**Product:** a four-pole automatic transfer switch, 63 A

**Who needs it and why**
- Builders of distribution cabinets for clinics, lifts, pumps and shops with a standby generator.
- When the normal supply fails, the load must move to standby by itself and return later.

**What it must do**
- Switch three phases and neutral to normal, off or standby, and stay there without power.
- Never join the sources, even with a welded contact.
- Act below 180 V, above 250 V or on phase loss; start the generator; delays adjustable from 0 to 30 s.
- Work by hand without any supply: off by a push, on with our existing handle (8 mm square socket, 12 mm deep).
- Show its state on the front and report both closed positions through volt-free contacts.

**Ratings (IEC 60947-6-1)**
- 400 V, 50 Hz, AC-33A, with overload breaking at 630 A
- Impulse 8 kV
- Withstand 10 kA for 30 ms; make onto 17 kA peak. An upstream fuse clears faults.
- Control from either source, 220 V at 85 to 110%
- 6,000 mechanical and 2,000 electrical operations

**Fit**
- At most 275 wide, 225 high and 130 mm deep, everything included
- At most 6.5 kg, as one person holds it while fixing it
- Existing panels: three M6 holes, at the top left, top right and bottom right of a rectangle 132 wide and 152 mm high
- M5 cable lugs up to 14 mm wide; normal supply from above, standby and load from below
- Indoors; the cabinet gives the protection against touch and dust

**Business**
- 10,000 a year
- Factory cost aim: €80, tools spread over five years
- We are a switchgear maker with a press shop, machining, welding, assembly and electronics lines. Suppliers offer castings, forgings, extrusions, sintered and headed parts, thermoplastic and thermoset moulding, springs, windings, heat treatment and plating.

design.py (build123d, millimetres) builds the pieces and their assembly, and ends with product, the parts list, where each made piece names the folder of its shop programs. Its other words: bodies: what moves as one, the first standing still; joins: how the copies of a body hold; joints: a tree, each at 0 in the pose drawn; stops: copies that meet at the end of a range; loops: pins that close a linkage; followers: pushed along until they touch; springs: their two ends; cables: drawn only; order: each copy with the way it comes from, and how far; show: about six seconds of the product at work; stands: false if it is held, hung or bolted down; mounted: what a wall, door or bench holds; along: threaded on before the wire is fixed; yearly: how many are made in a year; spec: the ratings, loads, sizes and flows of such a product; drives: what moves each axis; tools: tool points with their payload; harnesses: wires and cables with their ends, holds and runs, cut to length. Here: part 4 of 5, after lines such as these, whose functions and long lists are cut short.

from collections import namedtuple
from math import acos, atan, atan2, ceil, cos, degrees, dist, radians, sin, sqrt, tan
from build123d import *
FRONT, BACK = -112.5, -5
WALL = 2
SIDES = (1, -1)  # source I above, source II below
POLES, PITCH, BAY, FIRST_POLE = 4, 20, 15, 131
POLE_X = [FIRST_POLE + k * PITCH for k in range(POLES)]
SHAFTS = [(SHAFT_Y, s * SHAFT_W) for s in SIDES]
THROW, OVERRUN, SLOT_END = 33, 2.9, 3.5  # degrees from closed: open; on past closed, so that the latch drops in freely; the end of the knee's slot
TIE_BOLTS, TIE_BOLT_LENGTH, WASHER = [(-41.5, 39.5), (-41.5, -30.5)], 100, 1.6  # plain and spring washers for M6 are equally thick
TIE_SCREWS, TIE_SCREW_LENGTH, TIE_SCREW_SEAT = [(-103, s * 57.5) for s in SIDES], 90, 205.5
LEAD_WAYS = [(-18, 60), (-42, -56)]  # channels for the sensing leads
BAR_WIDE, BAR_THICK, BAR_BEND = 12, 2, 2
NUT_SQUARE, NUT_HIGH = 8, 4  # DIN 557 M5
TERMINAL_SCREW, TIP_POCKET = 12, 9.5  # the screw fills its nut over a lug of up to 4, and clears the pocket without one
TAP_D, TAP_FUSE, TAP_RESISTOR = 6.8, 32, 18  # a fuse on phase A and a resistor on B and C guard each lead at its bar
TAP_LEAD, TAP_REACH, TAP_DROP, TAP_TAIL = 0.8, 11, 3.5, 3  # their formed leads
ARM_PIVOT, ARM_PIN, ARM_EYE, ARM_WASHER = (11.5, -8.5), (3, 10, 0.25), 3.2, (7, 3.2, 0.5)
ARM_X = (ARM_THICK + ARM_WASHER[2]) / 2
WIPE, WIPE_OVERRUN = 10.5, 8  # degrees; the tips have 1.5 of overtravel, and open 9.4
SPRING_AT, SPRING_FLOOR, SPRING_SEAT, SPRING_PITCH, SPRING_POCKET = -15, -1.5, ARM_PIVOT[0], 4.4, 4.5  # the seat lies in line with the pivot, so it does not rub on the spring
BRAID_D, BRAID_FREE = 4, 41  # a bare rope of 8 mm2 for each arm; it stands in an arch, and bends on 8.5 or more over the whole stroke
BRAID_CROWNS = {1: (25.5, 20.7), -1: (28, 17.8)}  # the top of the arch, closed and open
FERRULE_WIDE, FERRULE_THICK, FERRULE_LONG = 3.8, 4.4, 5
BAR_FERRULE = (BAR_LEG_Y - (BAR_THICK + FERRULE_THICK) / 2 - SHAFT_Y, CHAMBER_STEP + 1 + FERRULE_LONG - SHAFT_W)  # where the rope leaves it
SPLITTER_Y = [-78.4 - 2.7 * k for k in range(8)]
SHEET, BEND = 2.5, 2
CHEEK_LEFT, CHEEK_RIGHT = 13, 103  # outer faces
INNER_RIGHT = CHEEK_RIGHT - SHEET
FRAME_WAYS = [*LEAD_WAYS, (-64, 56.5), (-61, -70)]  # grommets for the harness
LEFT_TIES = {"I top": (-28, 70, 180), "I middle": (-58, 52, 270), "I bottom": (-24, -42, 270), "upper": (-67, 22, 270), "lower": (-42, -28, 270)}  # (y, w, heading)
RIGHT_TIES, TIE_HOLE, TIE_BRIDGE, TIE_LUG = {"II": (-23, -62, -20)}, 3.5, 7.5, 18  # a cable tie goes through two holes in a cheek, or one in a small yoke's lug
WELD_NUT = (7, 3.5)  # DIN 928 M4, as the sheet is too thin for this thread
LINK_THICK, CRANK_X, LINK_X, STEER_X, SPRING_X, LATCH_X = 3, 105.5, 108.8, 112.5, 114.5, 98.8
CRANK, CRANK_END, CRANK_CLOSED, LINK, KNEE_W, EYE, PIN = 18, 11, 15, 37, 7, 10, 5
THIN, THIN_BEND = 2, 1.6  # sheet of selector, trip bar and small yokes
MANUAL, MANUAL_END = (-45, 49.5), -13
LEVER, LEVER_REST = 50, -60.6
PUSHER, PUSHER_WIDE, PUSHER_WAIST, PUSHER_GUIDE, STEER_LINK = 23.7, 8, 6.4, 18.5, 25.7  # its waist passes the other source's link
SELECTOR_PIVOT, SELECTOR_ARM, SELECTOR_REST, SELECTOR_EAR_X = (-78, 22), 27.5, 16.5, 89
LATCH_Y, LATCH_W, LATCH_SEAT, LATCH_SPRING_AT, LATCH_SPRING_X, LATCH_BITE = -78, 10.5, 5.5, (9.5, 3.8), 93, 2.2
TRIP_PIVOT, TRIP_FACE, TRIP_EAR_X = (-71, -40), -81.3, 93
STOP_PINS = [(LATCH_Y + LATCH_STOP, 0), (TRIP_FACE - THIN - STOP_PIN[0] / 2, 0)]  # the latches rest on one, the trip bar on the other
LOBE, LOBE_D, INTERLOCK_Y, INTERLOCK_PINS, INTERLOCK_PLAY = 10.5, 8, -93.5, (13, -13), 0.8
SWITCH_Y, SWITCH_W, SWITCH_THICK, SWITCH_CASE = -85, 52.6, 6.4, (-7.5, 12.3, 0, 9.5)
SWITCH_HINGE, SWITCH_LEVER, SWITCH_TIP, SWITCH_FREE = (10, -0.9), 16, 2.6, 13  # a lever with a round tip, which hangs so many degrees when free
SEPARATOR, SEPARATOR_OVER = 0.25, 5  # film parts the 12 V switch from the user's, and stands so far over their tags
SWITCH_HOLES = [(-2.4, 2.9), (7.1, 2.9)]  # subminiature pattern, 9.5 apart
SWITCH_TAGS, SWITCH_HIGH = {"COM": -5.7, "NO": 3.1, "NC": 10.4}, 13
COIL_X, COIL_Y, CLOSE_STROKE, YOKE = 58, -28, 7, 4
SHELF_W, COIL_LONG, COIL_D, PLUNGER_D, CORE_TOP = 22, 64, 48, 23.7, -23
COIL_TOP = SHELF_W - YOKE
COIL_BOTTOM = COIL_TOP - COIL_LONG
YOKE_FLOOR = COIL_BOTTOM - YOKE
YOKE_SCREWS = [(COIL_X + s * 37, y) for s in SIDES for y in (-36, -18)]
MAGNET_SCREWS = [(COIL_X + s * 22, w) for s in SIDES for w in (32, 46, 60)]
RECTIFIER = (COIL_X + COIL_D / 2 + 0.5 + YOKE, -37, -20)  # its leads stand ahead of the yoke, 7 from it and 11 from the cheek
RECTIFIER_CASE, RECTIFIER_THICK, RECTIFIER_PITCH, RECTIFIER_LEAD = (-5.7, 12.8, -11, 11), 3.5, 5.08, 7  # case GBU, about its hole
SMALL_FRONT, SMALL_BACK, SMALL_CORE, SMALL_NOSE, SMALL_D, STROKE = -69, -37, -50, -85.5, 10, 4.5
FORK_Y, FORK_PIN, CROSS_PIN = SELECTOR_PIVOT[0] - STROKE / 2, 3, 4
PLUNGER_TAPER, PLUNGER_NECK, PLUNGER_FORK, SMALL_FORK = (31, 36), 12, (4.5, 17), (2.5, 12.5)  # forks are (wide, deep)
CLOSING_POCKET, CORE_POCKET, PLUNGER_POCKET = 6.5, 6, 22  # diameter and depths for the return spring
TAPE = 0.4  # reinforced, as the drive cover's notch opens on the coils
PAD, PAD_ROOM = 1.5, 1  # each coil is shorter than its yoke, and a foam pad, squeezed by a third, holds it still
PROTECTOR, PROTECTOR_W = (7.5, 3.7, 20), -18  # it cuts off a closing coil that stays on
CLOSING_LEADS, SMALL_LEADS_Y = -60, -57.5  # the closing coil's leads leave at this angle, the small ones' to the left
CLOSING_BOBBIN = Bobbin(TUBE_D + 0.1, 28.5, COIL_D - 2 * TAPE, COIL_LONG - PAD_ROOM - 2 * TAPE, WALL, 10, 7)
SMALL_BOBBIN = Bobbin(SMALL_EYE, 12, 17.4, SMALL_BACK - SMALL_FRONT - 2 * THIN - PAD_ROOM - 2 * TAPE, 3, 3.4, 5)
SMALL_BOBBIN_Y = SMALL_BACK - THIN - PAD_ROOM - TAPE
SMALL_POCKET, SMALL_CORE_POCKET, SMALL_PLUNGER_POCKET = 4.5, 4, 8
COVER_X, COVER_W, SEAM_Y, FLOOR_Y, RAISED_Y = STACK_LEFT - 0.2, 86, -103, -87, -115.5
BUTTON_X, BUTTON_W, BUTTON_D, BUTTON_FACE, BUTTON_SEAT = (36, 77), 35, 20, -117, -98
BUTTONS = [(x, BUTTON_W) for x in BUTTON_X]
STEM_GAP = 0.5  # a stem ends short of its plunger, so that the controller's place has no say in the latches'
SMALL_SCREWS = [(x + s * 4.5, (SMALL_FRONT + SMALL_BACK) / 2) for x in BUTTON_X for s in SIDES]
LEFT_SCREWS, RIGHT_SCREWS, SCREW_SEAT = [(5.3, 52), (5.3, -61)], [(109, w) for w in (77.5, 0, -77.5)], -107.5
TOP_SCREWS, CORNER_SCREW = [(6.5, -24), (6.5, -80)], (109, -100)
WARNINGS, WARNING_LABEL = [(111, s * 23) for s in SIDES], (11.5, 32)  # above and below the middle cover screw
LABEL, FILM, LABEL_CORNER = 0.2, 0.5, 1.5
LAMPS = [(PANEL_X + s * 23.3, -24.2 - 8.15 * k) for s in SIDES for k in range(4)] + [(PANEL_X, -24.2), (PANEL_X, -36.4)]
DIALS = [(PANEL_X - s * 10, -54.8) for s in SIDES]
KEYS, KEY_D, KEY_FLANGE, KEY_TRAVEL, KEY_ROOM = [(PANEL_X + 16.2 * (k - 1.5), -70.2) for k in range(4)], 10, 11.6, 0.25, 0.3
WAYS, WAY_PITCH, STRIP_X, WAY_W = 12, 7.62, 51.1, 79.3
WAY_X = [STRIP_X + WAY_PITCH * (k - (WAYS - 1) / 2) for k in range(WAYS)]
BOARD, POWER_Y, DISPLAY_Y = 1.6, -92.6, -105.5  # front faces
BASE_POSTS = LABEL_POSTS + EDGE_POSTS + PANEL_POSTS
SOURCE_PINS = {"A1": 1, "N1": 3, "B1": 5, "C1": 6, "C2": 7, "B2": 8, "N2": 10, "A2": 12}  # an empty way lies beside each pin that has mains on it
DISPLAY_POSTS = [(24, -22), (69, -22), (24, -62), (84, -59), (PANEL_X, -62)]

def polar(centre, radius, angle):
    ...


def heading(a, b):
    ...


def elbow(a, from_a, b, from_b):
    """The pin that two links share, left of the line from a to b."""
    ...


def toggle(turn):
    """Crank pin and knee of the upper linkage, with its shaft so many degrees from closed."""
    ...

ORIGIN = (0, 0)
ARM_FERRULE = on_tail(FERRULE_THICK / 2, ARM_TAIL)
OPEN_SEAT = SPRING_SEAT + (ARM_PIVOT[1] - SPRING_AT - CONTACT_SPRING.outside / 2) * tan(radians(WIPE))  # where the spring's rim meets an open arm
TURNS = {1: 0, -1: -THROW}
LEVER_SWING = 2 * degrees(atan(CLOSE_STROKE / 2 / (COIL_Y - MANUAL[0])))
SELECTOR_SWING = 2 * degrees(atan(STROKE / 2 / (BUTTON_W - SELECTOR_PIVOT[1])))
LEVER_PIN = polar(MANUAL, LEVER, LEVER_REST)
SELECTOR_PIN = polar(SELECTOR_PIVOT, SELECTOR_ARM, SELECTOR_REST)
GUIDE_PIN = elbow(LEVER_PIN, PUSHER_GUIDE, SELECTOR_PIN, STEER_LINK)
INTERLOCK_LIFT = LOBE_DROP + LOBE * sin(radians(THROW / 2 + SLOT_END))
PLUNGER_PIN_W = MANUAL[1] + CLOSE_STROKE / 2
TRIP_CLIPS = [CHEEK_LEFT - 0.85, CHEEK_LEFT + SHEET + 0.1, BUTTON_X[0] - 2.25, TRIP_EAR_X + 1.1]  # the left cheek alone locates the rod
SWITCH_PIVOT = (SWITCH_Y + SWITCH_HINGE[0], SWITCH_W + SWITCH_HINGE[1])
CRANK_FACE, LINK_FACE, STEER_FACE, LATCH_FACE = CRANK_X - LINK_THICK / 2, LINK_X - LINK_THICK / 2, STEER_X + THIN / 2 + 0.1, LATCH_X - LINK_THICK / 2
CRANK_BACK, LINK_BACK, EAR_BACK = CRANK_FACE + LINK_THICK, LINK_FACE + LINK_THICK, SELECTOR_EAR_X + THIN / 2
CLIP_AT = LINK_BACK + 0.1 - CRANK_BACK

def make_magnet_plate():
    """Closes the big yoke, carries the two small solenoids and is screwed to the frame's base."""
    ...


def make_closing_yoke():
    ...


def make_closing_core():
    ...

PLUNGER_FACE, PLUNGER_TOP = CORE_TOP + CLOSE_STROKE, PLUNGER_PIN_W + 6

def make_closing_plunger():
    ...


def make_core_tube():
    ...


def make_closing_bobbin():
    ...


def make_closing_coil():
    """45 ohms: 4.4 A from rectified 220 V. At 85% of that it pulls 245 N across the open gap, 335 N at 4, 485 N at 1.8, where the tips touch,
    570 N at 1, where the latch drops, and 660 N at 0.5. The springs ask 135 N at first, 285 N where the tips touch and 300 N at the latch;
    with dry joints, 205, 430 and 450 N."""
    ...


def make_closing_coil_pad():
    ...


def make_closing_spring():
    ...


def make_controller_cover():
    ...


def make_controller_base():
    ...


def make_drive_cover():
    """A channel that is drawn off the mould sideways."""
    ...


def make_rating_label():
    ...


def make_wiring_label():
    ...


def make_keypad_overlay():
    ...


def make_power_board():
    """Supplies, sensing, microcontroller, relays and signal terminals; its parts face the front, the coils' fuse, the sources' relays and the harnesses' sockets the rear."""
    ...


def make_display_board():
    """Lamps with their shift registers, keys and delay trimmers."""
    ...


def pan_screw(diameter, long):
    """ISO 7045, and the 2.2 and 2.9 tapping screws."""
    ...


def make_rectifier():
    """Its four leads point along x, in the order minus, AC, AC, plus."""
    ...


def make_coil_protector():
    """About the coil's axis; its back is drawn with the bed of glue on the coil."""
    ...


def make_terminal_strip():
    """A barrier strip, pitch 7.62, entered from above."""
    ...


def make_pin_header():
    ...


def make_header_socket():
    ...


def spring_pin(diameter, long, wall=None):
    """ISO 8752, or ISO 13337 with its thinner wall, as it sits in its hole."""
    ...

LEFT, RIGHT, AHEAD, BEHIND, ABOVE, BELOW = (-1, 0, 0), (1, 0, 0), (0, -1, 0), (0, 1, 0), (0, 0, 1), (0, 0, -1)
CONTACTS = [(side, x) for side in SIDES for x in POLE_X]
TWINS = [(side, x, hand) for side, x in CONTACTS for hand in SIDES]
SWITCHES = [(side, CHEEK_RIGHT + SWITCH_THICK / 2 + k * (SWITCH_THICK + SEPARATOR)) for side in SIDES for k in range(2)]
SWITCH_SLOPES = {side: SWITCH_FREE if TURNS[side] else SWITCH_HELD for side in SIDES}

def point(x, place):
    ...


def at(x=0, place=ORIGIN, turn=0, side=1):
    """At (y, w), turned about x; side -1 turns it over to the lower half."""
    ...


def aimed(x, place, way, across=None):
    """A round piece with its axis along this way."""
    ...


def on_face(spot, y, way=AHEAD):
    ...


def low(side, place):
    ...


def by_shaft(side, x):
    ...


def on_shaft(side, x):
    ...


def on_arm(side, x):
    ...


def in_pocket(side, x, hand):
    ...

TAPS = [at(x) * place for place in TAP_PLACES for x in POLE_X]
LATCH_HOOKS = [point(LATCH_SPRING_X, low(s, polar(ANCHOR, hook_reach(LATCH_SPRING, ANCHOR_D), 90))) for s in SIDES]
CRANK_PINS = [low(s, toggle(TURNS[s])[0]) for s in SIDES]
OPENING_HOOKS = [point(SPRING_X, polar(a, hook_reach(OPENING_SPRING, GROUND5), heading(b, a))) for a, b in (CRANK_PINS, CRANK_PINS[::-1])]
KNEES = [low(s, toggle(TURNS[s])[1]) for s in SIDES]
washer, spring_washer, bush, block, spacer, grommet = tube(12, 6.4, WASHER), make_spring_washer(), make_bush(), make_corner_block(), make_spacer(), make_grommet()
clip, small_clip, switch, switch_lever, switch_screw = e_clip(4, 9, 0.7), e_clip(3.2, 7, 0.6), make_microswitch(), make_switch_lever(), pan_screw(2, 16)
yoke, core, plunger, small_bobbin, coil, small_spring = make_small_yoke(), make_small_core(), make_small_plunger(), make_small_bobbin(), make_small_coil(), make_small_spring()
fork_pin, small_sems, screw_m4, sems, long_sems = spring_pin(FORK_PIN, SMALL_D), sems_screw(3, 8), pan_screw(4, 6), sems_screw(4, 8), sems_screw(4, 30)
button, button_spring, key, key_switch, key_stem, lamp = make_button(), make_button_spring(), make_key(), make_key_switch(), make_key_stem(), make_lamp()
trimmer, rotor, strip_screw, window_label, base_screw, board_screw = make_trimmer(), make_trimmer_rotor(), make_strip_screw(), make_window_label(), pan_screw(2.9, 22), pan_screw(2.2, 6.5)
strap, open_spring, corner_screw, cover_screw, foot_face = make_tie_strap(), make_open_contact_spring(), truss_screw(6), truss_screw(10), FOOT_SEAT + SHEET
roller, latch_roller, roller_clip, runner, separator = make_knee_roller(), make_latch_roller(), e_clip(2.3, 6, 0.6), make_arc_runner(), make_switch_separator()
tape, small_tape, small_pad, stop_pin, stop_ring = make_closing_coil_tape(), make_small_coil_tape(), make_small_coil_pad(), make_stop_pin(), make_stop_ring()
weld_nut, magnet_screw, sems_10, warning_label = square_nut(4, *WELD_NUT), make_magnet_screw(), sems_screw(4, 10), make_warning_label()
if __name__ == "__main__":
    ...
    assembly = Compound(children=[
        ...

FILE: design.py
        *[aimed(CHEEK_RIGHT, place, RIGHT) * stop_pin for place in STOP_PINS],  # Stop pin
        *[aimed(CRANK_BACK + CLIP_AT, place, RIGHT, AHEAD) * clip for place in (*CRANK_PINS, LEVER_PIN)],  # Clip
        aimed(BUTTON_X[1] - 1.1, SELECTOR_PIVOT, LEFT) * clip,  # Clip-4
        *[aimed(x + 0.025, TRIP_PIVOT, RIGHT, ABOVE) * clip for x in TRIP_CLIPS],  # Clip
        *[aimed(LATCH_FACE - 0.1, (LATCH_Y, s * LATCH_W), LEFT) * small_clip for s in SIDES],  # Small clip
        *[aimed(STEER_FACE, place, RIGHT, AHEAD) * small_clip for place in (GUIDE_PIN, SELECTOR_PIN)],  # Small clip
        *[at(x, (SWITCH_Y, SWITCH_W), side=s) * switch for s, x in SWITCHES],  # Microswitch
        *[at(x, SWITCH_PIVOT, SWITCH_SLOPES[s], s) * switch_lever for s, x in SWITCHES],  # Microswitch lever
        *[at(CHEEK_RIGHT + SWITCH_THICK + SEPARATOR / 2, (SWITCH_Y, SWITCH_W), side=s) * separator for s in SIDES],  # Switch separator
        *[aimed(CHEEK_RIGHT + 2 * SWITCH_THICK + SEPARATOR, (SWITCH_Y + y, s * (SWITCH_W + w)), RIGHT) * switch_screw for s in SIDES for y, w in SWITCH_HOLES],  # Switch screw
        at() * make_magnet_plate(),  # Magnet plate-1
        *[on_face(spot, -0.1, BEHIND) * magnet_screw for spot in MAGNET_SCREWS],  # Magnet screw
        at() * make_closing_yoke(),  # Closing yoke-1
        *[aimed(x, (y, SHELF_W), ABOVE) * sems_10 for x, y in YOKE_SCREWS],  # Yoke screw
        at(COIL_X, (COIL_Y, 0)) * make_closing_core(),  # Closing core-1
        aimed(COIL_X, (COIL_Y, YOKE_FLOOR - YOKE), BELOW) * spring_washer,  # Spring washer-3
        aimed(COIL_X, (COIL_Y, YOKE_FLOOR - YOKE - WASHER), BELOW) * pan_screw(6, 12),  # Core screw-1
        at(COIL_X, (COIL_Y, COIL_BOTTOM)) * make_core_tube(),  # Core tube-1
        at(COIL_X, (COIL_Y, COIL_BOTTOM + TAPE)) * make_closing_bobbin(),  # Closing bobbin-1
        at(COIL_X, (COIL_Y, COIL_BOTTOM + TAPE + CLOSING_BOBBIN.cheek)) * make_closing_coil(),  # Closing coil-1
        at(COIL_X, (COIL_Y, COIL_BOTTOM + TAPE)) * tape,  # Closing coil tape-1
        at(COIL_X, (COIL_Y, COIL_TOP - PAD_ROOM)) * make_closing_coil_pad(),  # Closing coil pad-1
        at(COIL_X, (COIL_Y, PROTECTOR_W)) * make_coil_protector(),  # Coil protector-1
        at(COIL_X, (COIL_Y, 0)) * make_closing_plunger(),  # Closing plunger-1
        aimed(COIL_X - 6, (COIL_Y, PLUNGER_PIN_W), RIGHT) * spring_pin(PIN, PLUNGER_NECK),  # Plunger pin-1
        at(COIL_X, (COIL_Y, CORE_TOP - CORE_POCKET)) * make_closing_spring(),  # Closing spring-1
        aimed(RECTIFIER[0], RECTIFIER[1:], RIGHT, AHEAD) * make_rectifier(),  # Rectifier-1
        aimed(RECTIFIER[0] + RECTIFIER_THICK, RECTIFIER[1:], RIGHT) * pan_screw(3, 8),  # Rectifier screw-1
        *[at(x, (0, BUTTON_W)) * yoke for x in BUTTON_X],  # Small yoke
        *[aimed(x, (y, COIL_TOP), BELOW) * small_sems for x, y in SMALL_SCREWS],  # Small yoke screw
        *[on_face(spot, SMALL_BACK - THIN) * core for spot in BUTTONS],  # Small core
        *[on_face(spot, SMALL_BOBBIN_Y) * small_bobbin for spot in BUTTONS],  # Small bobbin
        *[on_face(spot, SMALL_BOBBIN_Y - SMALL_BOBBIN.cheek) * coil for spot in BUTTONS],  # Small coil
        *[on_face(spot, SMALL_BOBBIN_Y) * small_tape for spot in BUTTONS],  # Small coil tape
        *[on_face(spot, SMALL_BOBBIN_Y + TAPE, BEHIND) * small_pad for spot in BUTTONS],  # Small coil pad
        *[on_face(spot, SMALL_NOSE, BEHIND) * plunger for spot in BUTTONS],  # Small plunger
        *[aimed(x - SMALL_D / 2, (FORK_Y, BUTTON_W), RIGHT, ABOVE) * fork_pin for x in BUTTON_X],  # Fork pin
        *[on_face(spot, SMALL_CORE + SMALL_CORE_POCKET) * small_spring for spot in BUTTONS],  # Small spring
        at() * make_drive_cover(),  # Drive cover-1
        *[aimed(x, (y, s * COVER_W), (0, 0, s)) * cover_screw for s in SIDES for x, y in TOP_SCREWS],  # Drive cover screw
        at() * make_controller_base(),  # Controller base-1
        at() * make_controller_cover(),  # Controller cover-1
        *[on_face(spot, SCREW_SEAT) * Rot(0, 0, 30) * sems for spot in RIGHT_SCREWS[::2]],  # Cover screw
        on_face(RIGHT_SCREWS[1], SCREW_SEAT) * Rot(0, 0, 30) * sems_10,  # Middle cover screw-1
        *[on_face(spot, SCREW_SEAT) * Rot(0, 0, 50) * long_sems for spot in LEFT_SCREWS],  # Long cover screw
        *[on_face(spot, FLOOR_Y, BEHIND) * base_screw for spot in BASE_POSTS],  # Base screw
        *[on_face(spot, BUTTON_FACE, BEHIND) * button for spot in BUTTONS],  # Button
        *[on_face(spot, BUTTON_SEAT) * button_spring for spot in BUTTONS],  # Button spring
        on_face(ORIGIN, POWER_Y + BOARD) * make_power_board(),  # Power board-1
        at() * make_terminal_strip(),  # Terminal strip-1
        at() * make_header_socket(),  # Header socket-1
        at() * make_pin_header(),  # Pin header-1
        *[on_face((x, WAY_W), SEAM_Y - 1.2) * strip_screw for x in WAY_X],  # Strip screw
        on_face(ORIGIN, DISPLAY_Y + BOARD) * make_display_board(),  # Display board-1
        *[on_face(spot, DISPLAY_Y + BOARD, BEHIND) * board_screw for spot in DISPLAY_POSTS],  # Board screw
        *[on_face(spot, DISPLAY_Y) * lamp for spot in LAMPS],  # Lamp
        *[on_face(spot, DISPLAY_Y) * key_switch for spot in KEYS],  # Key switch
        *[on_face(spot, DISPLAY_Y) * key_stem for spot in KEYS],  # Key stem
        *[on_face(spot, DISPLAY_Y) * key for spot in KEYS],  # Key
        *[on_face(spot, DISPLAY_Y) * trimmer for spot in DIALS],  # Trimmer
        *[on_face(spot, DISPLAY_Y) * Rot(0, 0, 45) * rotor for spot in DIALS],  # Trimmer rotor
        at() * make_keypad_overlay(),  # Keypad overlay-1
        at() * make_rating_label(),  # Rating label-1
        at() * make_wiring_label(),  # Wiring label-1
        at(0, (FRONT + LABEL / 2, 0)) * window_label,  # Normal label-1
        at(0, (FRONT + LABEL / 2, 0), 180) * window_label,  # Standby label-1
        on_face(WARNINGS[0], FRONT) * warning_label,  # Test label-1
        on_face(WARNINGS[1], FRONT) * warning_label,  # Isolation label-1
    ])


# The product


def made(material, finish, *names, **more):
    return {name: {"folder": name.lower().replace(" ", "_"), "material": material, "finish": finish, **more} for name in names}


def bought(what, *names, **more):
    return {name: {"bought": what, **more} for name in names}


def thread(male, d, start, end):
    return {"male": male, "d": d, "pitch": {3: 0.5, 4: 0.7, 5: 0.8}[d], "from": [0, 0, start], "to": [0, 0, end]}


def copies(name, *numbers):
    """copies("Pin", 3) is Pin-1 to Pin-3, copies("Pin", 5, 8) is Pin-5 to Pin-8."""
    first, last = (1, *numbers)[-2:]
    return [f"{name}-{k}" for k in range(first, last + 1)]


def put(names, way=None, travel=30):
    step = {"put": [names] if isinstance(names, str) else names}
    return {**step, "from": way, "travel": travel} if way else step


def wound(*names):
    return [{"put": [name], "in_place": "wound"} for name in names]


def group(name, *steps):
    return {"group": name, "steps": list(steps)}


def joint(name, kind, on, moves, place, axis, span=None, **more):
    return {"name": name, "type": kind, "on": on, "moves": moves, "at": place, "axis": axis, **({"range": span} if span else {}), **more}


def where(location, *place):
    return list((location * Pos(0, *place)).position)


SOURCES = [(1, 1, "I"), (2, -1, "II")]
ARMS = [(k, side, x, hand, "I" if side > 0 else "II") for k, (side, x, hand) in enumerate(TWINS, 1)]
PAIRS = [(k + 1, k % POLES + 1) for k in range(len(CONTACTS))]  # each contact, and its pole
CONTACT_SPRINGS = copies("Contact spring", 2 * POLES) + copies("Open contact spring", 2 * POLES)
SOURCE_BARS = copies("Upper bar", POLES) + copies("Lower bar", POLES)
TAP_PARTS = {1: "Tap fuse-1", 2: "Tap resistor-1", 3: "Tap resistor-2", 5: "Tap fuse-2", 6: "Tap resistor-3", 7: "Tap resistor-4"}  # by contact
FLAGS = ["Flag-1", "Lower flag-1"]
ROLLERS = {"Knee roller": CHEEK_RIGHT - SHEET / 2, "Latch roller": LATCH_X}
SMALL = [(1, "trip", BUTTON_X[0]), (2, "select", BUTTON_X[1])]
POLE_GREY, COVER_GREY, FILM_GREY, GREEN, ZINC = "#1f2a33 plastic", "#2b333e plastic", "#4a4f59 plastic", "#3ccdb8 plastic", "zinc steel"


def pole_steps(n):
    steps = [put(f"Pole housing-{n}", RIGHT, 110),
             group(f"load {n}", put(f"Load bar-{n}"), put(f"Contact bridge-{n}", AHEAD, 10), put([f"Fixed tip-{n}", f"Fixed tip-{n + POLES}"], AHEAD, 10),
                   put(f"Arc runner-{n}", AHEAD, 10)), put(f"@load {n}", RIGHT),
             put(copies("Terminal nut", 3 * n - 2, 3 * n), RIGHT)]
    for k, side, half in ((n, 1, "Upper"), (n + POLES, -1, "Lower")):
        rearward = [0, cos(radians(TURNS[side])), side * sin(radians(TURNS[side]))]
        twins = first, second = 2 * k - 1, 2 * k
        steps += [*[group(f"arm {j}", put(f"Contact arm-{j}"), put(f"Moving tip-{j}", rearward, 10), put(f"Arm ferrule-{j}", RIGHT)) for j in twins],
                  group(f"source bar {k}", put(f"{half} bar-{n}"), *[put(f"Bar ferrule-{j}", AHEAD, 10) for j in twins],
                        *([put(TAP_PARTS[k], BEHIND if side > 0 else BELOW, 10)] if k in TAP_PARTS else [])),
                  group(f"contact {k}", put(f"Carrier-{k}"), *[put(CONTACT_SPRINGS[j - 1], rearward) for j in twins], put(f"@arm {first}", rearward), put(f"Arm washer-{k}", rearward),
                        put(f"@arm {second}", rearward), put(f"Arm pin-{k}", RIGHT)),
                  put([f"@source bar {k}", f"@contact {k}"], RIGHT, 110)]
    return steps + [put(f"Barrier-{n}" if n < POLES else "End plate-1", RIGHT, 110)]


def chamber_steps(n):
    count = len(SPLITTER_Y)
    packs = [step for k, way in ((n, ABOVE), (n + POLES, BELOW)) for step in (put(copies("Splitter plate", count * (k - 1) + 1, count * k), way), put(f"Arc guard-{k}", way))]
    return [group(f"chamber {n}", put(f"Arc holder-{n}"), *packs), put(f"@chamber {n}", AHEAD, 50)]


def put_switch(k):
    return put([f"Microswitch-{k}", f"Microswitch lever-{k}"], RIGHT)


def small_solenoid_steps(k):
    return [group(f"small coil {k}", put(f"Small bobbin-{k}"), *wound(f"Small coil-{k}", f"Small coil tape-{k}"), put(f"Small coil pad-{k}", BEHIND)),
            group(f"small solenoid {k}", put(f"Small yoke-{k}"), put(f"@small coil {k}", ABOVE), put(f"Small core-{k}", AHEAD, 40), put(f"Small spring-{k}", AHEAD),
                  put(f"Small plunger-{k}", AHEAD), put(f"Fork pin-{k}", RIGHT))]


def closing(side, source, steps=6):
    held, opened, moves = {"select": STROKE * (side < 0)}, -THROW - TURNS[side], []
    for k in range(steps + 1):
        knee = low(side, toggle(THROW * (k / steps - 1))[1])
        swing = LEVER_REST - heading(MANUAL, elbow(MANUAL, LEVER, knee, PUSHER + EYE / 2 + 0.15))
        stroke = CLOSE_STROKE / 2 + (COIL_Y - MANUAL[0]) * tan(radians(swing - LEVER_SWING / 2))
        moves.append({"move": {"close": round(stroke, 2), source: opened + THROW * k / steps, **held}, "seconds": 0.15, "steady": True})
    return moves + [{"move": {"close": CLOSE_STROKE, source: opened + THROW + OVERRUN, **held}, "seconds": 0.1, "steady": True},
                    {"move": {"close": 0, source: opened + THROW, **held}, "seconds": 0.4}]


def braid(k, side, x):
    """One bare copper rope, arched from the arm's ferrule to the source bar's."""
    stations = ((f"arm {k}", on_arm(side, x), ARM_FERRULE, polar(ORIGIN, 1, 90 - WIPE)),
                ("frame", by_shaft(side, x), BRAID_CROWNS[side], (1, 0)), ("frame", by_shaft(side, x), BAR_FERRULE, (0, -1)))
    return {"d": BRAID_D, "finish": "copper", "through": [[body, where(base, *place), list(Vector(where(base, *way)) - base.position)] for body, base, place, way in stations]}


def pulse(name, stroke):
    return {"move": {"close": 0, name: stroke, f"{name} button": stroke + STEM_GAP * (stroke > 0)}, "seconds": 0.4}


# Wiring; a number in a run is the free length to the next hold


def via(x, y, w):
    return point(x, (y, w))


def cheek_tie(name, bundle):
    y, w, way = (LEFT_TIES | RIGHT_TIES)[name]
    return {"tie": "Frame-1", "at": via(CHEEK_LEFT + SHEET + bundle / 2 if name in LEFT_TIES else INNER_RIGHT - bundle / 2, y, w), "along": [0, *polar(ORIGIN, 1, way)]}


def source_leads(k, ties, lengths, onward):
    """Four leads from one source's taps join up in the channel through the stack, and go on in a sleeve. A loop of it under the solenoid
    follows the controller 90 forward, so that a hand gets at the plug."""
    ends, holds, runs, wires = {}, {name: cheek_tie(name, 6.2) for name in ties}, [], []
    for n, (line, x, colour, long) in enumerate(zip("ABCN", POLE_X, ("brown", "black", "grey", "blue"), (TAP_FUSE, TAP_RESISTOR, TAP_RESISTOR, 0))):
        name, contact, channel = f"{line}{k}", POLES * (k - 1) + n + 1, point(x - BAY / 2, LEAD_WAYS[k - 1])
        on, tap = TAP_PARTS.get(contact, SOURCE_BARS[contact - 1]), TAPS[contact - 1]
        spot = (TAP_REACH + TAP_LEAD / 2, -TAP_DROP - long - TAP_TAIL / 2) if long else (BAR_THICK / 2, 0)
        ends[name] = {"on": on, "by": "solder", "at": where(tap, *spot), "out": (BEHIND, ABOVE if long else BELOW)[k - 1], "after": on}
        holds |= {f"past {name}": {"at": channel, "along": LEFT}} if long else {}
        runs.append([name, lengths[n], f"past {name}"] if long else [name, lengths[n], where(tap, TAP_REACH, -TAP_REACH), channel, f"past C{k}", PITCH, f"past B{k}", PITCH, f"past A{k}"])
        net, size, amps = (name, 0.75, COIL_AMPS) if line in "AN" else (f"SENSE_{name}", 0.5, 0.001)
        wires.append([net, f"plug.{SOURCE_PINS[name]}", f"{name}.1", f"{size} mm2 {colour}", amps])
    return {"ends": ends, "holds": holds, "runs": [*runs, {"via": [f"past A{k}", *onward, "plug"], "cover": "sleeve"}], "wires": wires}


def switch_end(k):
    """The inner switches tell the controller the position and cut the coils off; the outer ones are the user's passive contacts."""
    side, x = SWITCHES[k - 1]
    pins = {tag: via(x, SWITCH_Y + SWITCH_TAGS[tag], side * (SWITCH_W + SWITCH_HIGH)) for tag in list(SWITCH_TAGS)[:2 + k % 2]}
    return {"on": f"Microswitch-{k}", "by": "solder", "at": [sum(row) / len(pins) for row in zip(*pins.values())], "out": (0, 0, side), "pins": pins}


def rectifier_end(out, pitches):
    """The inner pair of leads, or the outer."""
    x, y, w = RECTIFIER
    return {"on": "Rectifier-1", "by": "solder", "at": via(x + RECTIFIER_THICK / 2 + 0.25, y - RECTIFIER_CASE[1] - RECTIFIER_LEAD + 0.5, w), "out": out, "row": BELOW, "pitch": pitches * RECTIFIER_PITCH}


COIL_AMPS = 0.23  # the steady current that heats like a pulse of 4.4 A for 0.08 s every 30 s
LUG = (SMALL_FRONT + THIN / 2, BUTTON_W + TIE_LUG + 2.7)
NORMAL_LEADS = source_leads(1, ("I top", "I middle", "I bottom"), (34, 20, 20, 46), [
    118, point(INNER_RIGHT, LEAD_WAYS[0]), via(60, -16, 68), via(28, -16, 68), "I top", 42, "I middle", 112, via(19, -50, 12), via(19, -26, -8), "I bottom",
    160, via(28, -20, -67), via(68, -16, -67), via(85, -26, -67), via(70, -37, -66)])
STANDBY_LEADS = source_leads(2, ("II",), (26, 20, 20, 63), [
    51, point(INNER_RIGHT, LEAD_WAYS[1]), via(93, -36, -58), "II", 170, via(86, -9, -72), via(48, -9, -77), via(36, -22, -77), via(54, -35, -76), via(70, -40, -70)])
HARNESSES = [
    {"name": "Sources", "after": "End plate-1",
     "ends": {"plug": {"board": "Power board-1", "ref": "J1", "fitted_in_place": True}, **NORMAL_LEADS["ends"], **STANDBY_LEADS["ends"]},
     "holds": NORMAL_LEADS["holds"] | STANDBY_LEADS["holds"], **{key: NORMAL_LEADS[key] + STANDBY_LEADS[key] for key in ("runs", "wires")}},
    {"name": "Control", "after": "Switch screw-4",
     "ends": {"coils": {"board": "Power board-1", "ref": "J3"}, "positions": {"board": "Power board-1", "ref": "J4"}, "signals": {"board": "Power board-1", "ref": "J7"}, "rectifier": rectifier_end(AHEAD, 1),
              "protector": {"on": "Coil protector-1", "by": "lead", "at": via(COIL_X, COIL_Y - (COIL_D + PROTECTOR[1]) / 2, PROTECTOR_W), "out": BELOW, "row": RIGHT},
              **{f"switch {k}": switch_end(k) for k in range(1, 5)},
              **{name: {"on": f"Small coil-{k}", "by": "lead", "at": via(x - SMALL_BOBBIN.coil / 2, SMALL_LEADS_Y, BUTTON_W), "out": LEFT, "row": BEHIND} for k, name, x in SMALL}},
     "holds": {**{name: cheek_tie(name, bundle) for name, bundle in (("upper", 5.6), ("lower", 5))},
               **{f"{name} lug": {"tie": f"Small yoke-{k}", "at": point(x, LUG), "along": LEFT} for k, name, x in SMALL},
               **{f"{name} fork": {"at": point(x - 10, LUG), "along": LEFT} for k, name, x in SMALL},
               "top fork": {"at": via(110, -69, 75), "along": BEHIND}, "bottom fork": {"at": via(110, -69, -75), "along": AHEAD},
               "plug fork": {"at": point(46, LUG), "along": LEFT}, "coil fork": {"at": via(18.2, -67, 12), "along": BELOW},
               "rod": {"tie": "Trip rod-1", "at": via(COIL_X, TRIP_PIVOT[0] + 5.2, TRIP_PIVOT[1]), "along": RIGHT}, "rod fork": {"at": via(74, -63, -42), "along": RIGHT}},
     "runs": [["top fork", 55, via(112, -62, 64), point(INNER_RIGHT, FRAME_WAYS[2]), "select lug", 10, "select fork", 21, "plug fork", 10, "trip lug", 10, "trip fork", 38, "upper", 10, "coil fork", 55, via(18, -46, -8),
               "lower", 60, via(30, -56, -44), "rod", 18, "rod fork", 55, point(INNER_RIGHT, FRAME_WAYS[3]), "bottom fork"],
              ["switch 1", 20, "top fork"], ["switch 2", 23, "top fork"], ["bottom fork", 20, "switch 3"], ["bottom fork", 23, "switch 4"],
              *[[name, 30, via(x - 15, SMALL_LEADS_Y - 2, BUTTON_W + 8), f"{name} fork"] for _, name, x in SMALL],
              ["positions", 75, via(58, -62, 76), "plug fork"], ["signals", 75, via(38, -46, 72), "plug fork"], ["coil fork", 85, via(27, -40, -6), "coils"],
              {"via": ["rod fork", 40, via(88, -70, -28), "rectifier"], "cover": "sleeve"}, ["protector", 35, "rod fork"]],
     "wires": [["CLOSE", "coils.1", "protector.1", "AWG22 red", COIL_AMPS], ["CLOSE PROTECTED", "protector.2", "rectifier.1", "AWG22 red", COIL_AMPS],
               ["N", "coils.6", "rectifier.2", "AWG22 blue", COIL_AMPS],
               *[[name.upper() + sign, f"coils.{2 * k + n}", f"{name}.{n + 1}", f"AWG22 {colour}", COIL_AMPS] for k, name, _ in SMALL for n, (sign, colour) in enumerate((("-", "black"), ("+", "brown")))],
               *[[net, f"positions.{pin}", tag, f"AWG24 {colour}", 0.05] for pin, (net, tag, colour) in enumerate(
                   (("CLOSED1", "switch 1.NO", "white"), ("CLOSED2", "switch 3.NO", "orange"), ("BOTH_OPEN", "switch 3.NC", "grey"), ("+12V", "switch 1.COM", "red")), 1)],
               ["I OPEN", "switch 1.NC", "switch 3.COM", "AWG24 brown", 0.05],
               *[[f"WAY{pin + 2}", f"signals.{pin}", tag, "AWG22 violet", 3] for pin, tag in enumerate(("switch 4.COM", "switch 4.NO", "switch 2.COM", "switch 2.NO"), 1)]]},
    {"name": "Closing coil", "after": "Rectifier screw-1",
     "ends": {"rectifier": rectifier_end(LEFT, 3), "coil": {"on": "Closing coil-1", "by": "lead", "at": via(*polar((COIL_X, COIL_Y), CLOSING_BOBBIN.coil / 2, CLOSING_LEADS), COIL_TOP - COIL_LONG / 2), "out": [*polar(ORIGIN, 1, CLOSING_LEADS), 0], "row": BELOW}},
     "runs": [["coil", 24, "rectifier"]],
     "wires": [["CLOSE+", "rectifier.1", "coil.1", "AWG22 brown", COIL_AMPS], ["CLOSE-", "rectifier.2", "coil.2", "AWG22 black", COIL_AMPS]]},
]

product = {
    "name": "Four-pole automatic transfer switch, 63 A",
    "yearly": 10000,
    "pieces": {
        **made("BMC", POLE_GREY, "Side plate", "Pole housing", "Barrier", "End plate"),
        **made("copper ETP", "silver", "Upper bar", "Lower bar", "Load bar", "Contact bridge", "Contact arm"),
        **made("silver contact AgSnO2", "silver", "Moving tip", "Fixed tip"),
        **made("PBT-GF30 V0", "black plastic", "Carrier", "Closing bobbin", "Small bobbin"),
        **made("BMC", "#1c1e21 plastic", "Arc holder", "Arc guard"),
        **made("steel DC01", "nickel", "Splitter plate", "Arc runner"),
        **made("PC V0", "#1a2733 plastic", "Arc cover"),
        **made("mild steel S235", ZINC, "Frame", "Foot", "Tie strap", "Corner block", "Magnet plate", "Closing yoke"),
        **made("steel DC01", ZINC, "Selector", "Selector link", "Trip bar", "Small yoke"),
        **made("case-hardening steel 16MnCr5", ZINC, "Crank", "Source link", "Drive lever", "Pusher", "Interlock bar"),
        **made("case-hardening steel 16MnCr5", ZINC, "Crank pin", "Pusher pin", set=True),
        # Latches, rollers and all pins of the linkage go in with MoS2 grease
        **made("case-hardening steel 16MnCr5", "blackened steel", "Latch", "Latch post"),
        **made("case-hardening steel 16MnCr5", "blackened steel", "Knee pin", set=True),
        **made("steel C45", ZINC, "Contact shaft", "Manual shaft"),
        **made("cold-heading steel C10C", ZINC, "Anchor pin", "Trip rod", "Closing core", "Stop ring"),
        **made("cold-heading steel C10C", ZINC, "Spacer", "Lever stop", "Selector stud", "Stop rivet", "Guide pin", "Selector pin", "Interlock pin", "Small core", set=True),
        **made("free-cutting steel 11SMnPb30", ZINC, "Closing plunger", "Small plunger"),
        **made("sintered steel", "blackened steel", "Closing lever"),
        **made("sintered steel", "steel", "Knee roller", "Latch roller"),
        **made("sintered bronze", "bronze", "Bush"),
        **made("brass C260", "brass", "Core tube"),
        **made("copper winding", "copper", "Closing coil", "Small coil"),
        **made("insulation winding", "#d9b62c plastic", "Closing coil tape", "Small coil tape"),
        **made("foam", "#303234 rubber", "Closing coil pad", "Small coil pad"),
        **made("spring steel", ZINC, "Contact spring", "Open contact spring", "Opening spring", "Latch spring", "Closing spring", "Small spring", "Button spring"),
        **made("PC-ABS V0", COVER_GREY, "Controller cover", "Controller base", "Drive cover"),
        **made("PC-ABS V0", GREEN, "Button"),
        **made("PC-ABS V0", FILM_GREY, "Key"),
        **made("PA6 V0", "#d8d8d4 plastic", "Flag", "Lower flag"),
        **made("polyester film", FILM_GREY, "Keypad overlay", "Rating label", "Wiring label"),
        **made("polyester film", "#85898b plastic", "Pole label"),
        **made("polyester film", "#e8e6dc plastic", "Switch separator"),
        **made("polyester film", "#16191c plastic", "Source label"),
        **made("polyester film", GREEN, "Normal label", folder="window_label"),
        **made("polyester film", "#c4281c plastic", "Standby label", folder="window_label"),
        **made("polyester film", "#f2c200 plastic", "Test label", "Isolation label", folder="warning_label"),
        **made("FR4", "green plastic", "Power board", "Display board"),
        **bought(f"ISO4017 M6x{TIE_BOLT_LENGTH}", "Tie bolt"),
        **bought("CLINCH M6", "Tie nut"),
        **bought("ISO7089 M6", "Washer"),
        **bought("ISO7089 M4", "Interlock washer"),
        **bought("ISO7089 M3", "Arm washer"),
        **bought("thick washer DIN 7349 4.3", "Lever washer", material="steel", finish=ZINC, grams=1.2),
        **bought("spring washer DIN 7980 6", "Spring washer", material="spring steel", finish=ZINC, grams=0.6),
        **bought("square weld nut DIN 928 M4", "Weld nut", material="steel", finish=ZINC, grams=1, threads=[thread(False, 4, 0, WELD_NUT[1])]),
        # The next six kinds have no spring washer, and go in with medium thread lock, which no join names
        **bought(f"long pan head screw DIN 7985 M4x{TIE_SCREW_LENGTH}", "Tie screw", material="steel", finish=ZINC, grams=8.5, threads=[thread(True, 4, 25 - TIE_SCREW_LENGTH, -TIE_SCREW_LENGTH)]),
        **bought("ISO7045 M4x6", "Plate screw"),
        **bought("truss head screw M4x6", "Corner screw", material="steel", finish=ZINC, grams=1, threads=[thread(True, 4, 0, -6)]),
        **bought("countersunk screw DIN 965 M3x8, class 8.8", "Magnet screw", material="steel", finish=ZINC, grams=0.45, threads=[thread(True, 3, -1.65, -8)]),
        **bought("ISO7045 M3x8", "Rectifier screw"),
        **bought("ISO7045 M2x16", "Switch screw"),
        **bought("ISO7045 M6x12", "Core screw"),
        **bought("truss head screw M4x10 with a nylon patch", "Drive cover screw", material="steel", finish=ZINC, grams=1.3, threads=[thread(True, 4, 0, -10)]),
        **bought("TAPPING 2.9x22", "Base screw"),
        **bought("TAPPING 2.2x6.5", "Board screw"),
        **bought("sems screw M3x8", "Small yoke screw", material="steel", finish=ZINC, grams=0.9, threads=[thread(True, 3, 0, -7)]),
        **bought("sems screw M4x10", "Yoke screw", "Middle cover screw", "Earth screw", "Lever screw", material="steel", finish=ZINC, grams=2, threads=[thread(True, 4, 0, -8.4)]),
        **bought("sems screw M4x8", "Cover screw", material="steel", finish=ZINC, grams=1.8, threads=[thread(True, 4, 0, -6.4)]),
        **bought("sems screw M4x30", "Long cover screw", material="steel", finish=ZINC, grams=3.7, threads=[thread(True, 4, 0, -28.4)]),
        **bought(f"sems screw M5x{TERMINAL_SCREW}", "Terminal screw", material="steel", finish=ZINC, grams=3.6, threads=[thread(True, 5, 0, 2 - TERMINAL_SCREW)]),

        **bought("square nut DIN 557 M5", "Terminal nut", material="steel", finish=ZINC, grams=1.4, threads=[thread(False, 5, 0, NUT_HIGH)]),
        **bought("slotted spring pin, light duty, ISO 13337 3x10", "Arm pin", material="spring steel", finish="blackened steel", grams=0.2),
        **bought("slotted spring pin ISO 8752 3x10", "Fork pin", material="spring steel", finish="blackened steel", grams=0.35),
        **bought("slotted spring pin ISO 8752 4x16", "Cross pin", material="spring steel", finish="blackened steel", grams=1),
        **bought("slotted spring pin ISO 8752 5x12", "Plunger pin", material="spring steel", finish="blackened steel", grams=1.2),
        **bought("round head grooved pin ISO 8746 3x8", "Stop pin", material="steel", finish=ZINC, grams=0.6),
        **bought("DIN6799 4", "Clip"),
        **bought("DIN6799 3.2", "Small clip"),
        **bought("DIN6799 8", "Shaft clip"),
        **bought("DIN6799 2.3", "Roller clip"),
        **bought("rubber grommet for a 9.5 hole", "Grommet", material="rubber", finish="black rubber", grams=0.3),
        **bought(f"bare copper braid 8 mm2, {BRAID_FREE + 2 * FERRULE_LONG} long, with crimped ferrules", "Arm ferrule", "Bar ferrule", material="copper", finish="copper", grams=0.7),
        **bought("subminiature microswitch 250 V 5 A with hinge lever", "Microswitch", material="PBT", finish="black plastic", grams=2),
        **bought("subminiature microswitch 250 V 5 A with hinge lever", "Microswitch lever", material="stainless steel", finish="steel", grams=0.2),
        **bought("bridge rectifier GBU6M 1000 V 6 A", "Rectifier", material="epoxy", finish="black plastic", grams=3.9),
        **bought("thermal protector 250 V 10 A, opens at 90 C, self-resetting, sleeved, with leads", "Coil protector", material="steel", finish="#e8e6dc plastic", grams=2),
        **bought("ceramic fuse 6.3 x 32 with leads, T8A 440 V, breaking 10 kA, sleeved", "Tap fuse", material="ceramic", finish="black plastic", grams=3.5),
        **bought("high-voltage safety resistor VR68, 3M3 1%, 10 kV, sleeved", "Tap resistor", material="ceramic", finish="black plastic", grams=1.7),
        **bought("barrier terminal strip 12 ways, pitch 7.62, 300 V 15 A", "Terminal strip", material="PA6", finish="#24262a plastic", grams=22,
                 threads=[{**thread(False, 3, 0, 0), "from": [x, SEAM_Y - 1.2, WAY_W], "to": [x, SEAM_Y + 4.8, WAY_W]} for x in WAY_X]),
        **bought("barrier terminal strip 12 ways, pitch 7.62, 300 V 15 A", "Strip screw", material="steel", finish="blackened steel", grams=0.9, threads=[thread(True, 3, 0, -4.5)]),
        **bought("pin header 2 x 4, pitch 2.54", "Pin header", material="brass", finish="black plastic", grams=0.6),
        **bought("female header connector 2 x 4, pitch 2.54", "Header socket", material="PBT", finish="black plastic", grams=0.7),
        **bought("LED 3 mm diffused, 20 mA", "Lamp", material="epoxy", finish="#6a6a66 plastic", grams=0.1),
        **bought("tactile switch 6 x 6", "Key switch", "Key stem", material="PA6", finish="black plastic", grams=0.15),
        **bought("trimmer 10k, single turn, 7 mm", "Trimmer", material="PBT", finish="#2456a8 plastic", grams=0.4),
        **bought("trimmer 10k, single turn, 7 mm", "Trimmer rotor", material="PBT", finish="#c9ced4 plastic", grams=0.05),
    },
    "bodies": {
        "frame": ["Frame-1"],
        **{f"shaft {name}": [f"Contact shaft-{k}", f"Crank-{k}", f"Crank pin-{k}", FLAGS[k - 1], f"Clip-{k}", *copies("Carrier", POLES * k - 3, POLES * k), *copies("Arm pin", POLES * k - 3, POLES * k),
                             *copies("Arm washer", POLES * k - 3, POLES * k), *CONTACT_SPRINGS[2 * POLES * (k - 1):2 * POLES * k]] for k, _, name in SOURCES},
        **{f"link {name}": [f"Source link-{k}", f"Knee pin-{k}", f"Roller clip-{k}"] for k, _, name in SOURCES},
        **{f"{roller.lower()} {name}": [f"{roller}-{k}"] for k, _, name in SOURCES for roller in ROLLERS},
        **{f"latch {name}": [f"Latch-{k}", f"Anchor pin-{k}"] for k, _, name in SOURCES},
        **{f"arm {k}": [f"Contact arm-{k}", f"Moving tip-{k}", f"Arm ferrule-{k}"] for k, *_ in ARMS},
        "closing plunger": ["Closing plunger-1", "Plunger pin-1"],
        "manual shaft": ["Manual shaft-1", "Shaft clip-1", "Closing lever-1", "Cross pin-1", "Drive lever-1", "Lever washer-1", "Lever screw-1", "Pusher pin-1", "Clip-3"],
        "pusher": ["Pusher-1", "Guide pin-1", "Small clip-3"],
        "selector": ["Selector-1", "Selector pin-1", "Small clip-4"],
        "selector link": ["Selector link-1"],
        "trip bar": ["Trip bar-1"],
        "interlock": ["Interlock bar-1"],
        **{f"{name} plunger": [f"Small plunger-{k}", f"Fork pin-{k}"] for k, name, _ in SMALL},
        **{f"{name} button": [f"Button-{k}"] for k, name, _ in SMALL},
        **{f"switch {k}": [f"Microswitch lever-{k}"] for k in range(1, 5)},
        **{f"key {k}": [f"Key stem-{k}", f"Key-{k}"] for k in range(1, 5)},
        **{f"dial {k}": [f"Trimmer rotor-{k}"] for k in (1, 2)},
    },
    "joins": [
        *[[name, "Frame-1", "weld"] for name in copies("Weld nut", 8)],  # projection welded
        *[[name, "Frame-1", "press"] for name in copies("Bush", 4) + copies("Latch post", 2) + copies("Stop pin", 2)],
        *[[name, "Frame-1", "stake"] for name in copies("Spacer", 4) + copies("Interlock pin", 2) + ["Lever stop-1", "Selector stud-1", "Stop rivet-1"]],
        ["Selector stud-1", "Stop ring-1", "stake"], ["Stop rivet-1", "Stop ring-2", "stake"],
        *[[name, "Frame-1", "snap"] for name in copies("Grommet", 4)],
        *[[f"{a}-{k}", f"{b}-{k}", "press"] for k in (1, 2) for a, b in (("Contact shaft", "Crank"), ("Tie nut", "Tie strap"), ("Anchor pin", "Latch"), ("Fork pin", "Small plunger"))],  # the nuts are clinched
        *[[f"{a}-{k}", f"{b}-{k}", "stake"] for k in (1, 2) for a, b in (("Crank pin", "Crank"), ("Knee pin", "Source link"), ("Small core", "Small yoke"))],
        *[[f"{a}-1", f"{b}-1", "stake"] for a, b in (("Pusher pin", "Drive lever"), ("Guide pin", "Pusher"), ("Selector pin", "Selector"))],
        *[[f"{a}-1", f"{b}-1", "press"] for a, b in (("Cross pin", "Manual shaft"), ("Cross pin", "Closing lever"), ("Plunger pin", "Closing plunger"))],
        *[[f"Arm pin-{k}", f"Carrier-{k}", "press"] for k, _ in PAIRS],
        *[[f"Contact shaft-{k}", flag, "press"] for k, flag in enumerate(FLAGS, 1)],
        *[[f"Moving tip-{k}", f"Contact arm-{k}", "solder"] for k, *_ in ARMS],  # silver brazed between electrodes, not in a furnace
        *[[f"Fixed tip-{k}", f"Contact bridge-{n}", "solder"] for k, n in PAIRS],  # silver brazed likewise
        *[[f"Contact bridge-{n}", f"Load bar-{n}", "solder"] for n in range(1, POLES + 1)],  # silver brazed likewise
        *[[f"Arm ferrule-{k}", f"Contact arm-{k}", "weld"] for k, *_ in ARMS],  # resistance welded through the silver, which alloys with the copper
        *[[name, bar, "weld"] for k, bar in enumerate(SOURCE_BARS, 1) for name in copies("Bar ferrule", 2 * k - 1, 2 * k)],
        *[[TAP_PARTS[k], *join] for k, n in PAIRS if k in TAP_PARTS for join in ((SOURCE_BARS[k - 1], "solder"), (f"Pole housing-{n}", "glue"))],
        *[[f"Arc runner-{n}", f"Contact bridge-{n}", "solder"] for n in range(1, POLES + 1)],  # silver brazed with the tips
        *[[f"Arc cover-{n}", f"Pole housing-{n}", "snap"] for n in range(1, POLES + 1)],
        *[[f"Pole label-{n}", f"Arc cover-{n}", "glue"] for n in range(1, POLES + 1)], ["Source label-1", "Pole housing-1", "glue"],
        ["Closing coil-1", "Closing bobbin-1", "glue"], ["Core tube-1", "Closing bobbin-1", "glue"], *[[f"Small coil-{k}", f"Small bobbin-{k}", "glue"] for k in (1, 2)],  # bonded by the coils' varnish
        *[[f"{size} coil tape-{k}", f"{size} {other}-{k}", "glue"] for size, k in (("Closing", 1), ("Small", 1), ("Small", 2)) for other in ("coil", "bobbin", "coil pad")],
        ["Coil protector-1", "Closing coil tape-1", "glue"],
        *[[f"{name}-1", "Controller cover-1", "glue"] for name in ("Keypad overlay", "Rating label", "Wiring label", "Normal label", "Standby label", "Test label", "Isolation label")],
        ["Terminal strip-1", "Power board-1", "solder"], ["Header socket-1", "Power board-1", "solder"], ["Pin header-1", "Display board-1", "solder"],
        *[[name, "Display board-1", "solder"] for name in copies("Lamp", len(LAMPS)) + copies("Key switch", 4) + copies("Trimmer", 2)],
        *[[f"Key stem-{k}", f"Key-{k}", "press"] for k in range(1, 5)],
    ],
    "joints": [
        joint("close", "slide", "frame", "closing plunger", point(COIL_X, (COIL_Y, 0)), BELOW, [0, CLOSE_STROKE], after={"select": 0, "source I": OVERRUN}),
        *[joint(name, "slide", "frame", f"{name} plunger", point(x, (SMALL_FRONT, BUTTON_W)), BEHIND, [0, STROKE]) for _, name, x in SMALL],
        *[joint(f"{name} button", "slide", "frame", f"{name} button", point(x, (BUTTON_SEAT, BUTTON_W)), BEHIND, [0, STROKE + STEM_GAP], after={name: STROKE}) for _, name, x in SMALL],  # a button pushes its plunger along
        joint("source I", "hinge", "frame", "shaft I", point(CHEEK_RIGHT, SHAFTS[0]), RIGHT, [-THROW, SLOT_END], after={"trip": STROKE}),
        joint("source II", "hinge", "frame", "shaft II", point(CHEEK_RIGHT, SHAFTS[1]), LEFT, [0, THROW + SLOT_END], after={"trip": STROKE, "source I": -THROW}),
        *[joint(f"link {name}", "hinge", f"shaft {name}", f"link {name}", point(LINK_X, CRANK_PINS[k - 1]), RIGHT) for k, _, name in SOURCES],
        *[joint(f"{roller.lower()} {name}", "hinge", f"link {name}", f"{roller.lower()} {name}", point(x, KNEES[k - 1]), RIGHT) for k, _, name in SOURCES for roller, x in ROLLERS.items()],
        *[joint(f"latch {name}", "hinge", "frame", f"latch {name}", point(LATCH_X, (LATCH_Y, s * LATCH_W)), (s, 0, 0), [0, 26]) for _, s, name in SOURCES],
        *[joint(f"wipe {k}", "hinge", f"shaft {name}", f"arm {k}", where(on_shaft(s, x + hand * ARM_X), *ARM_PIVOT), (s, 0, 0),
                [-WIPE - WIPE_OVERRUN, 0] if TURNS[s] else [-WIPE_OVERRUN, WIPE]) for k, s, x, hand, name in ARMS],
        joint("manual", "hinge", "frame", "manual shaft", point(COIL_X, MANUAL), LEFT, [0, ceil(LEVER_SWING)]),
        joint("pusher", "hinge", "manual shaft", "pusher", point(LINK_X, LEVER_PIN), RIGHT, [0, 43]),
        joint("selector", "hinge", "frame", "selector", point(SELECTOR_EAR_X, SELECTOR_PIVOT), LEFT, [0, ceil(SELECTOR_SWING)]),
        joint("selector link", "hinge", "selector", "selector link", point(STEER_X, SELECTOR_PIN), RIGHT, [-44, 22]),
        joint("trip bar", "hinge", "frame", "trip bar", point(COIL_X, TRIP_PIVOT), LEFT),
        joint("interlock", "slide", "frame", "interlock", point(CRANK_X, (INTERLOCK_Y, 0)), ABOVE, [0, INTERLOCK_LIFT]),
        *[joint(f"switch {k}", "hinge", "frame", f"switch {k}", point(x, low(s, SWITCH_PIVOT)), (-s, 0, 0), [SWITCH_SLOPES[s] - SWITCH_FREE, SWITCH_SLOPES[s]]) for k, (s, x) in enumerate(SWITCHES, 1)],
        *[joint(f"key {k + 1}", "slide", "frame", f"key {k + 1}", point(x, (DISPLAY_Y - 3, w)), BEHIND, [0, KEY_TRAVEL]) for k, (x, w) in enumerate(KEYS)],
        *[joint(f"dial {k + 1}", "hinge", "frame", f"dial {k + 1}", point(x, (DISPLAY_Y - 3, w)), BEHIND, [0, 270], holds_by=[f"Trimmer-{k + 1}", f"Trimmer rotor-{k + 1}"]) for k, (x, w) in enumerate(DIALS)],
    ],
    "loops": [
        {"between": ["manual shaft", "closing plunger"], "type": "slot", "at": point(COIL_X, (COIL_Y, PLUNGER_PIN_W)), "axis": RIGHT, "along": [0, *polar(ORIGIN, 1, LEVER_SWING / 2)]},
        {"between": ["selector", "select plunger"], "type": "slot", "at": point(BUTTON_X[1], (FORK_Y, BUTTON_W)), "axis": RIGHT, "along": [0, *polar(ORIGIN, 1, 90 + SELECTOR_SWING / 2)]},
        {"between": ["trip bar", "trip plunger"], "type": "slot", "at": point(BUTTON_X[0], (FORK_Y, BUTTON_W)), "axis": RIGHT, "along": ABOVE},
        {"between": ["selector link", "pusher"], "at": point(STEER_X, GUIDE_PIN), "axis": RIGHT},
        *[{"between": ["frame", f"knee roller {name}"], "type": "slot", "at": point(CHEEK_RIGHT - SHEET / 2, KNEES[k - 1]), "axis": RIGHT, "along": BEHIND} for k, _, name in SOURCES],
    ],
    "followers": [
        *[{"joint": f"latch {name}", "between": [f"Latch-{k}", "Trip bar-1", f"Latch roller-{k}", "Stop pin-1"], "toward": -1} for k, _, name in SOURCES],
        *[{"joint": f"wipe {k}", "between": [f"Moving tip-{k}", f"Fixed tip-{ceil(k / 2)}"], "toward": 1} for k, *_ in ARMS],
        {"joint": "interlock", "between": ["Interlock bar-1", "Crank-2"], "toward": -1},
        *[{"joint": f"switch {k}", "between": [f"Microswitch lever-{k}", FLAGS[(k - 1) // 2]], "toward": -1} for k in range(1, 5)],
    ],
    "stops": [
        {"joint": "close", "at": 0, "between": ["Drive lever-1", "Lever stop-1"]},
        {"joint": "close", "at": CLOSE_STROKE, "between": ["Closing plunger-1", "Closing core-1"]},
        {"joint": "trip", "at": 0, "between": ["Trip bar-1", "Stop pin-2"]},
        {"joint": "select", "at": 0, "between": ["Small plunger-2", "Controller base-1"]},
        *[{"joint": name, "at": STROKE, "between": [f"Small plunger-{k}", f"Small core-{k}"]} for k, name, _ in SMALL],
        *[{"joint": f"{name} button", "at": end, "between": [f"Button-{k}", other]} for k, name, _ in SMALL for end, other in ((0, "Controller cover-1"), (STROKE + STEM_GAP, f"Small plunger-{k}"))],
        *[{"joint": f"source {name}", "at": -THROW - TURNS[s], "between": [f"Crank-{k}", f"Stop ring-{k}"]} for k, s, name in SOURCES],
        *[{"joint": f"source {name}", "at": SLOT_END - TURNS[s], "between": [f"Knee roller-{k}", "Frame-1"]} for k, s, name in SOURCES],
    ],
    "springs": [
        *[{"copy": CONTACT_SPRINGS[k - 1], "from": [f"shaft {name}", where(in_pocket(s, x, hand), 0, 0)],
           "to": [f"arm {k}", where(in_pocket(s, x, hand), 0, (OPEN_SEAT if TURNS[s] else SPRING_SEAT) - SPRING_FLOOR)]} for k, s, x, hand, name in ARMS],
        {"copy": "Opening spring-1", "from": ["shaft I", OPENING_HOOKS[0]], "to": ["shaft II", OPENING_HOOKS[1]]},
        {"copy": "Latch spring-1", "from": ["latch I", LATCH_HOOKS[0]], "to": ["latch II", LATCH_HOOKS[1]]},
        {"copy": "Closing spring-1", "from": ["frame", point(COIL_X, (COIL_Y, CORE_TOP - CORE_POCKET))], "to": ["closing plunger", point(COIL_X, (COIL_Y, PLUNGER_FACE + PLUNGER_POCKET))]},
        *[{"copy": f"Small spring-{k}", "from": ["frame", point(x, (SMALL_CORE + SMALL_CORE_POCKET, BUTTON_W))], "to": [f"{name} plunger", point(x, (SMALL_CORE - STROKE - SMALL_PLUNGER_POCKET, BUTTON_W))]} for k, name, x in SMALL],
        *[{"copy": f"Button spring-{k}", "from": ["frame", point(x, (BUTTON_SEAT, BUTTON_W))], "to": [f"{name} button", point(x, (BUTTON_FACE + WALL, BUTTON_W))]} for k, name, x in SMALL],
    ],
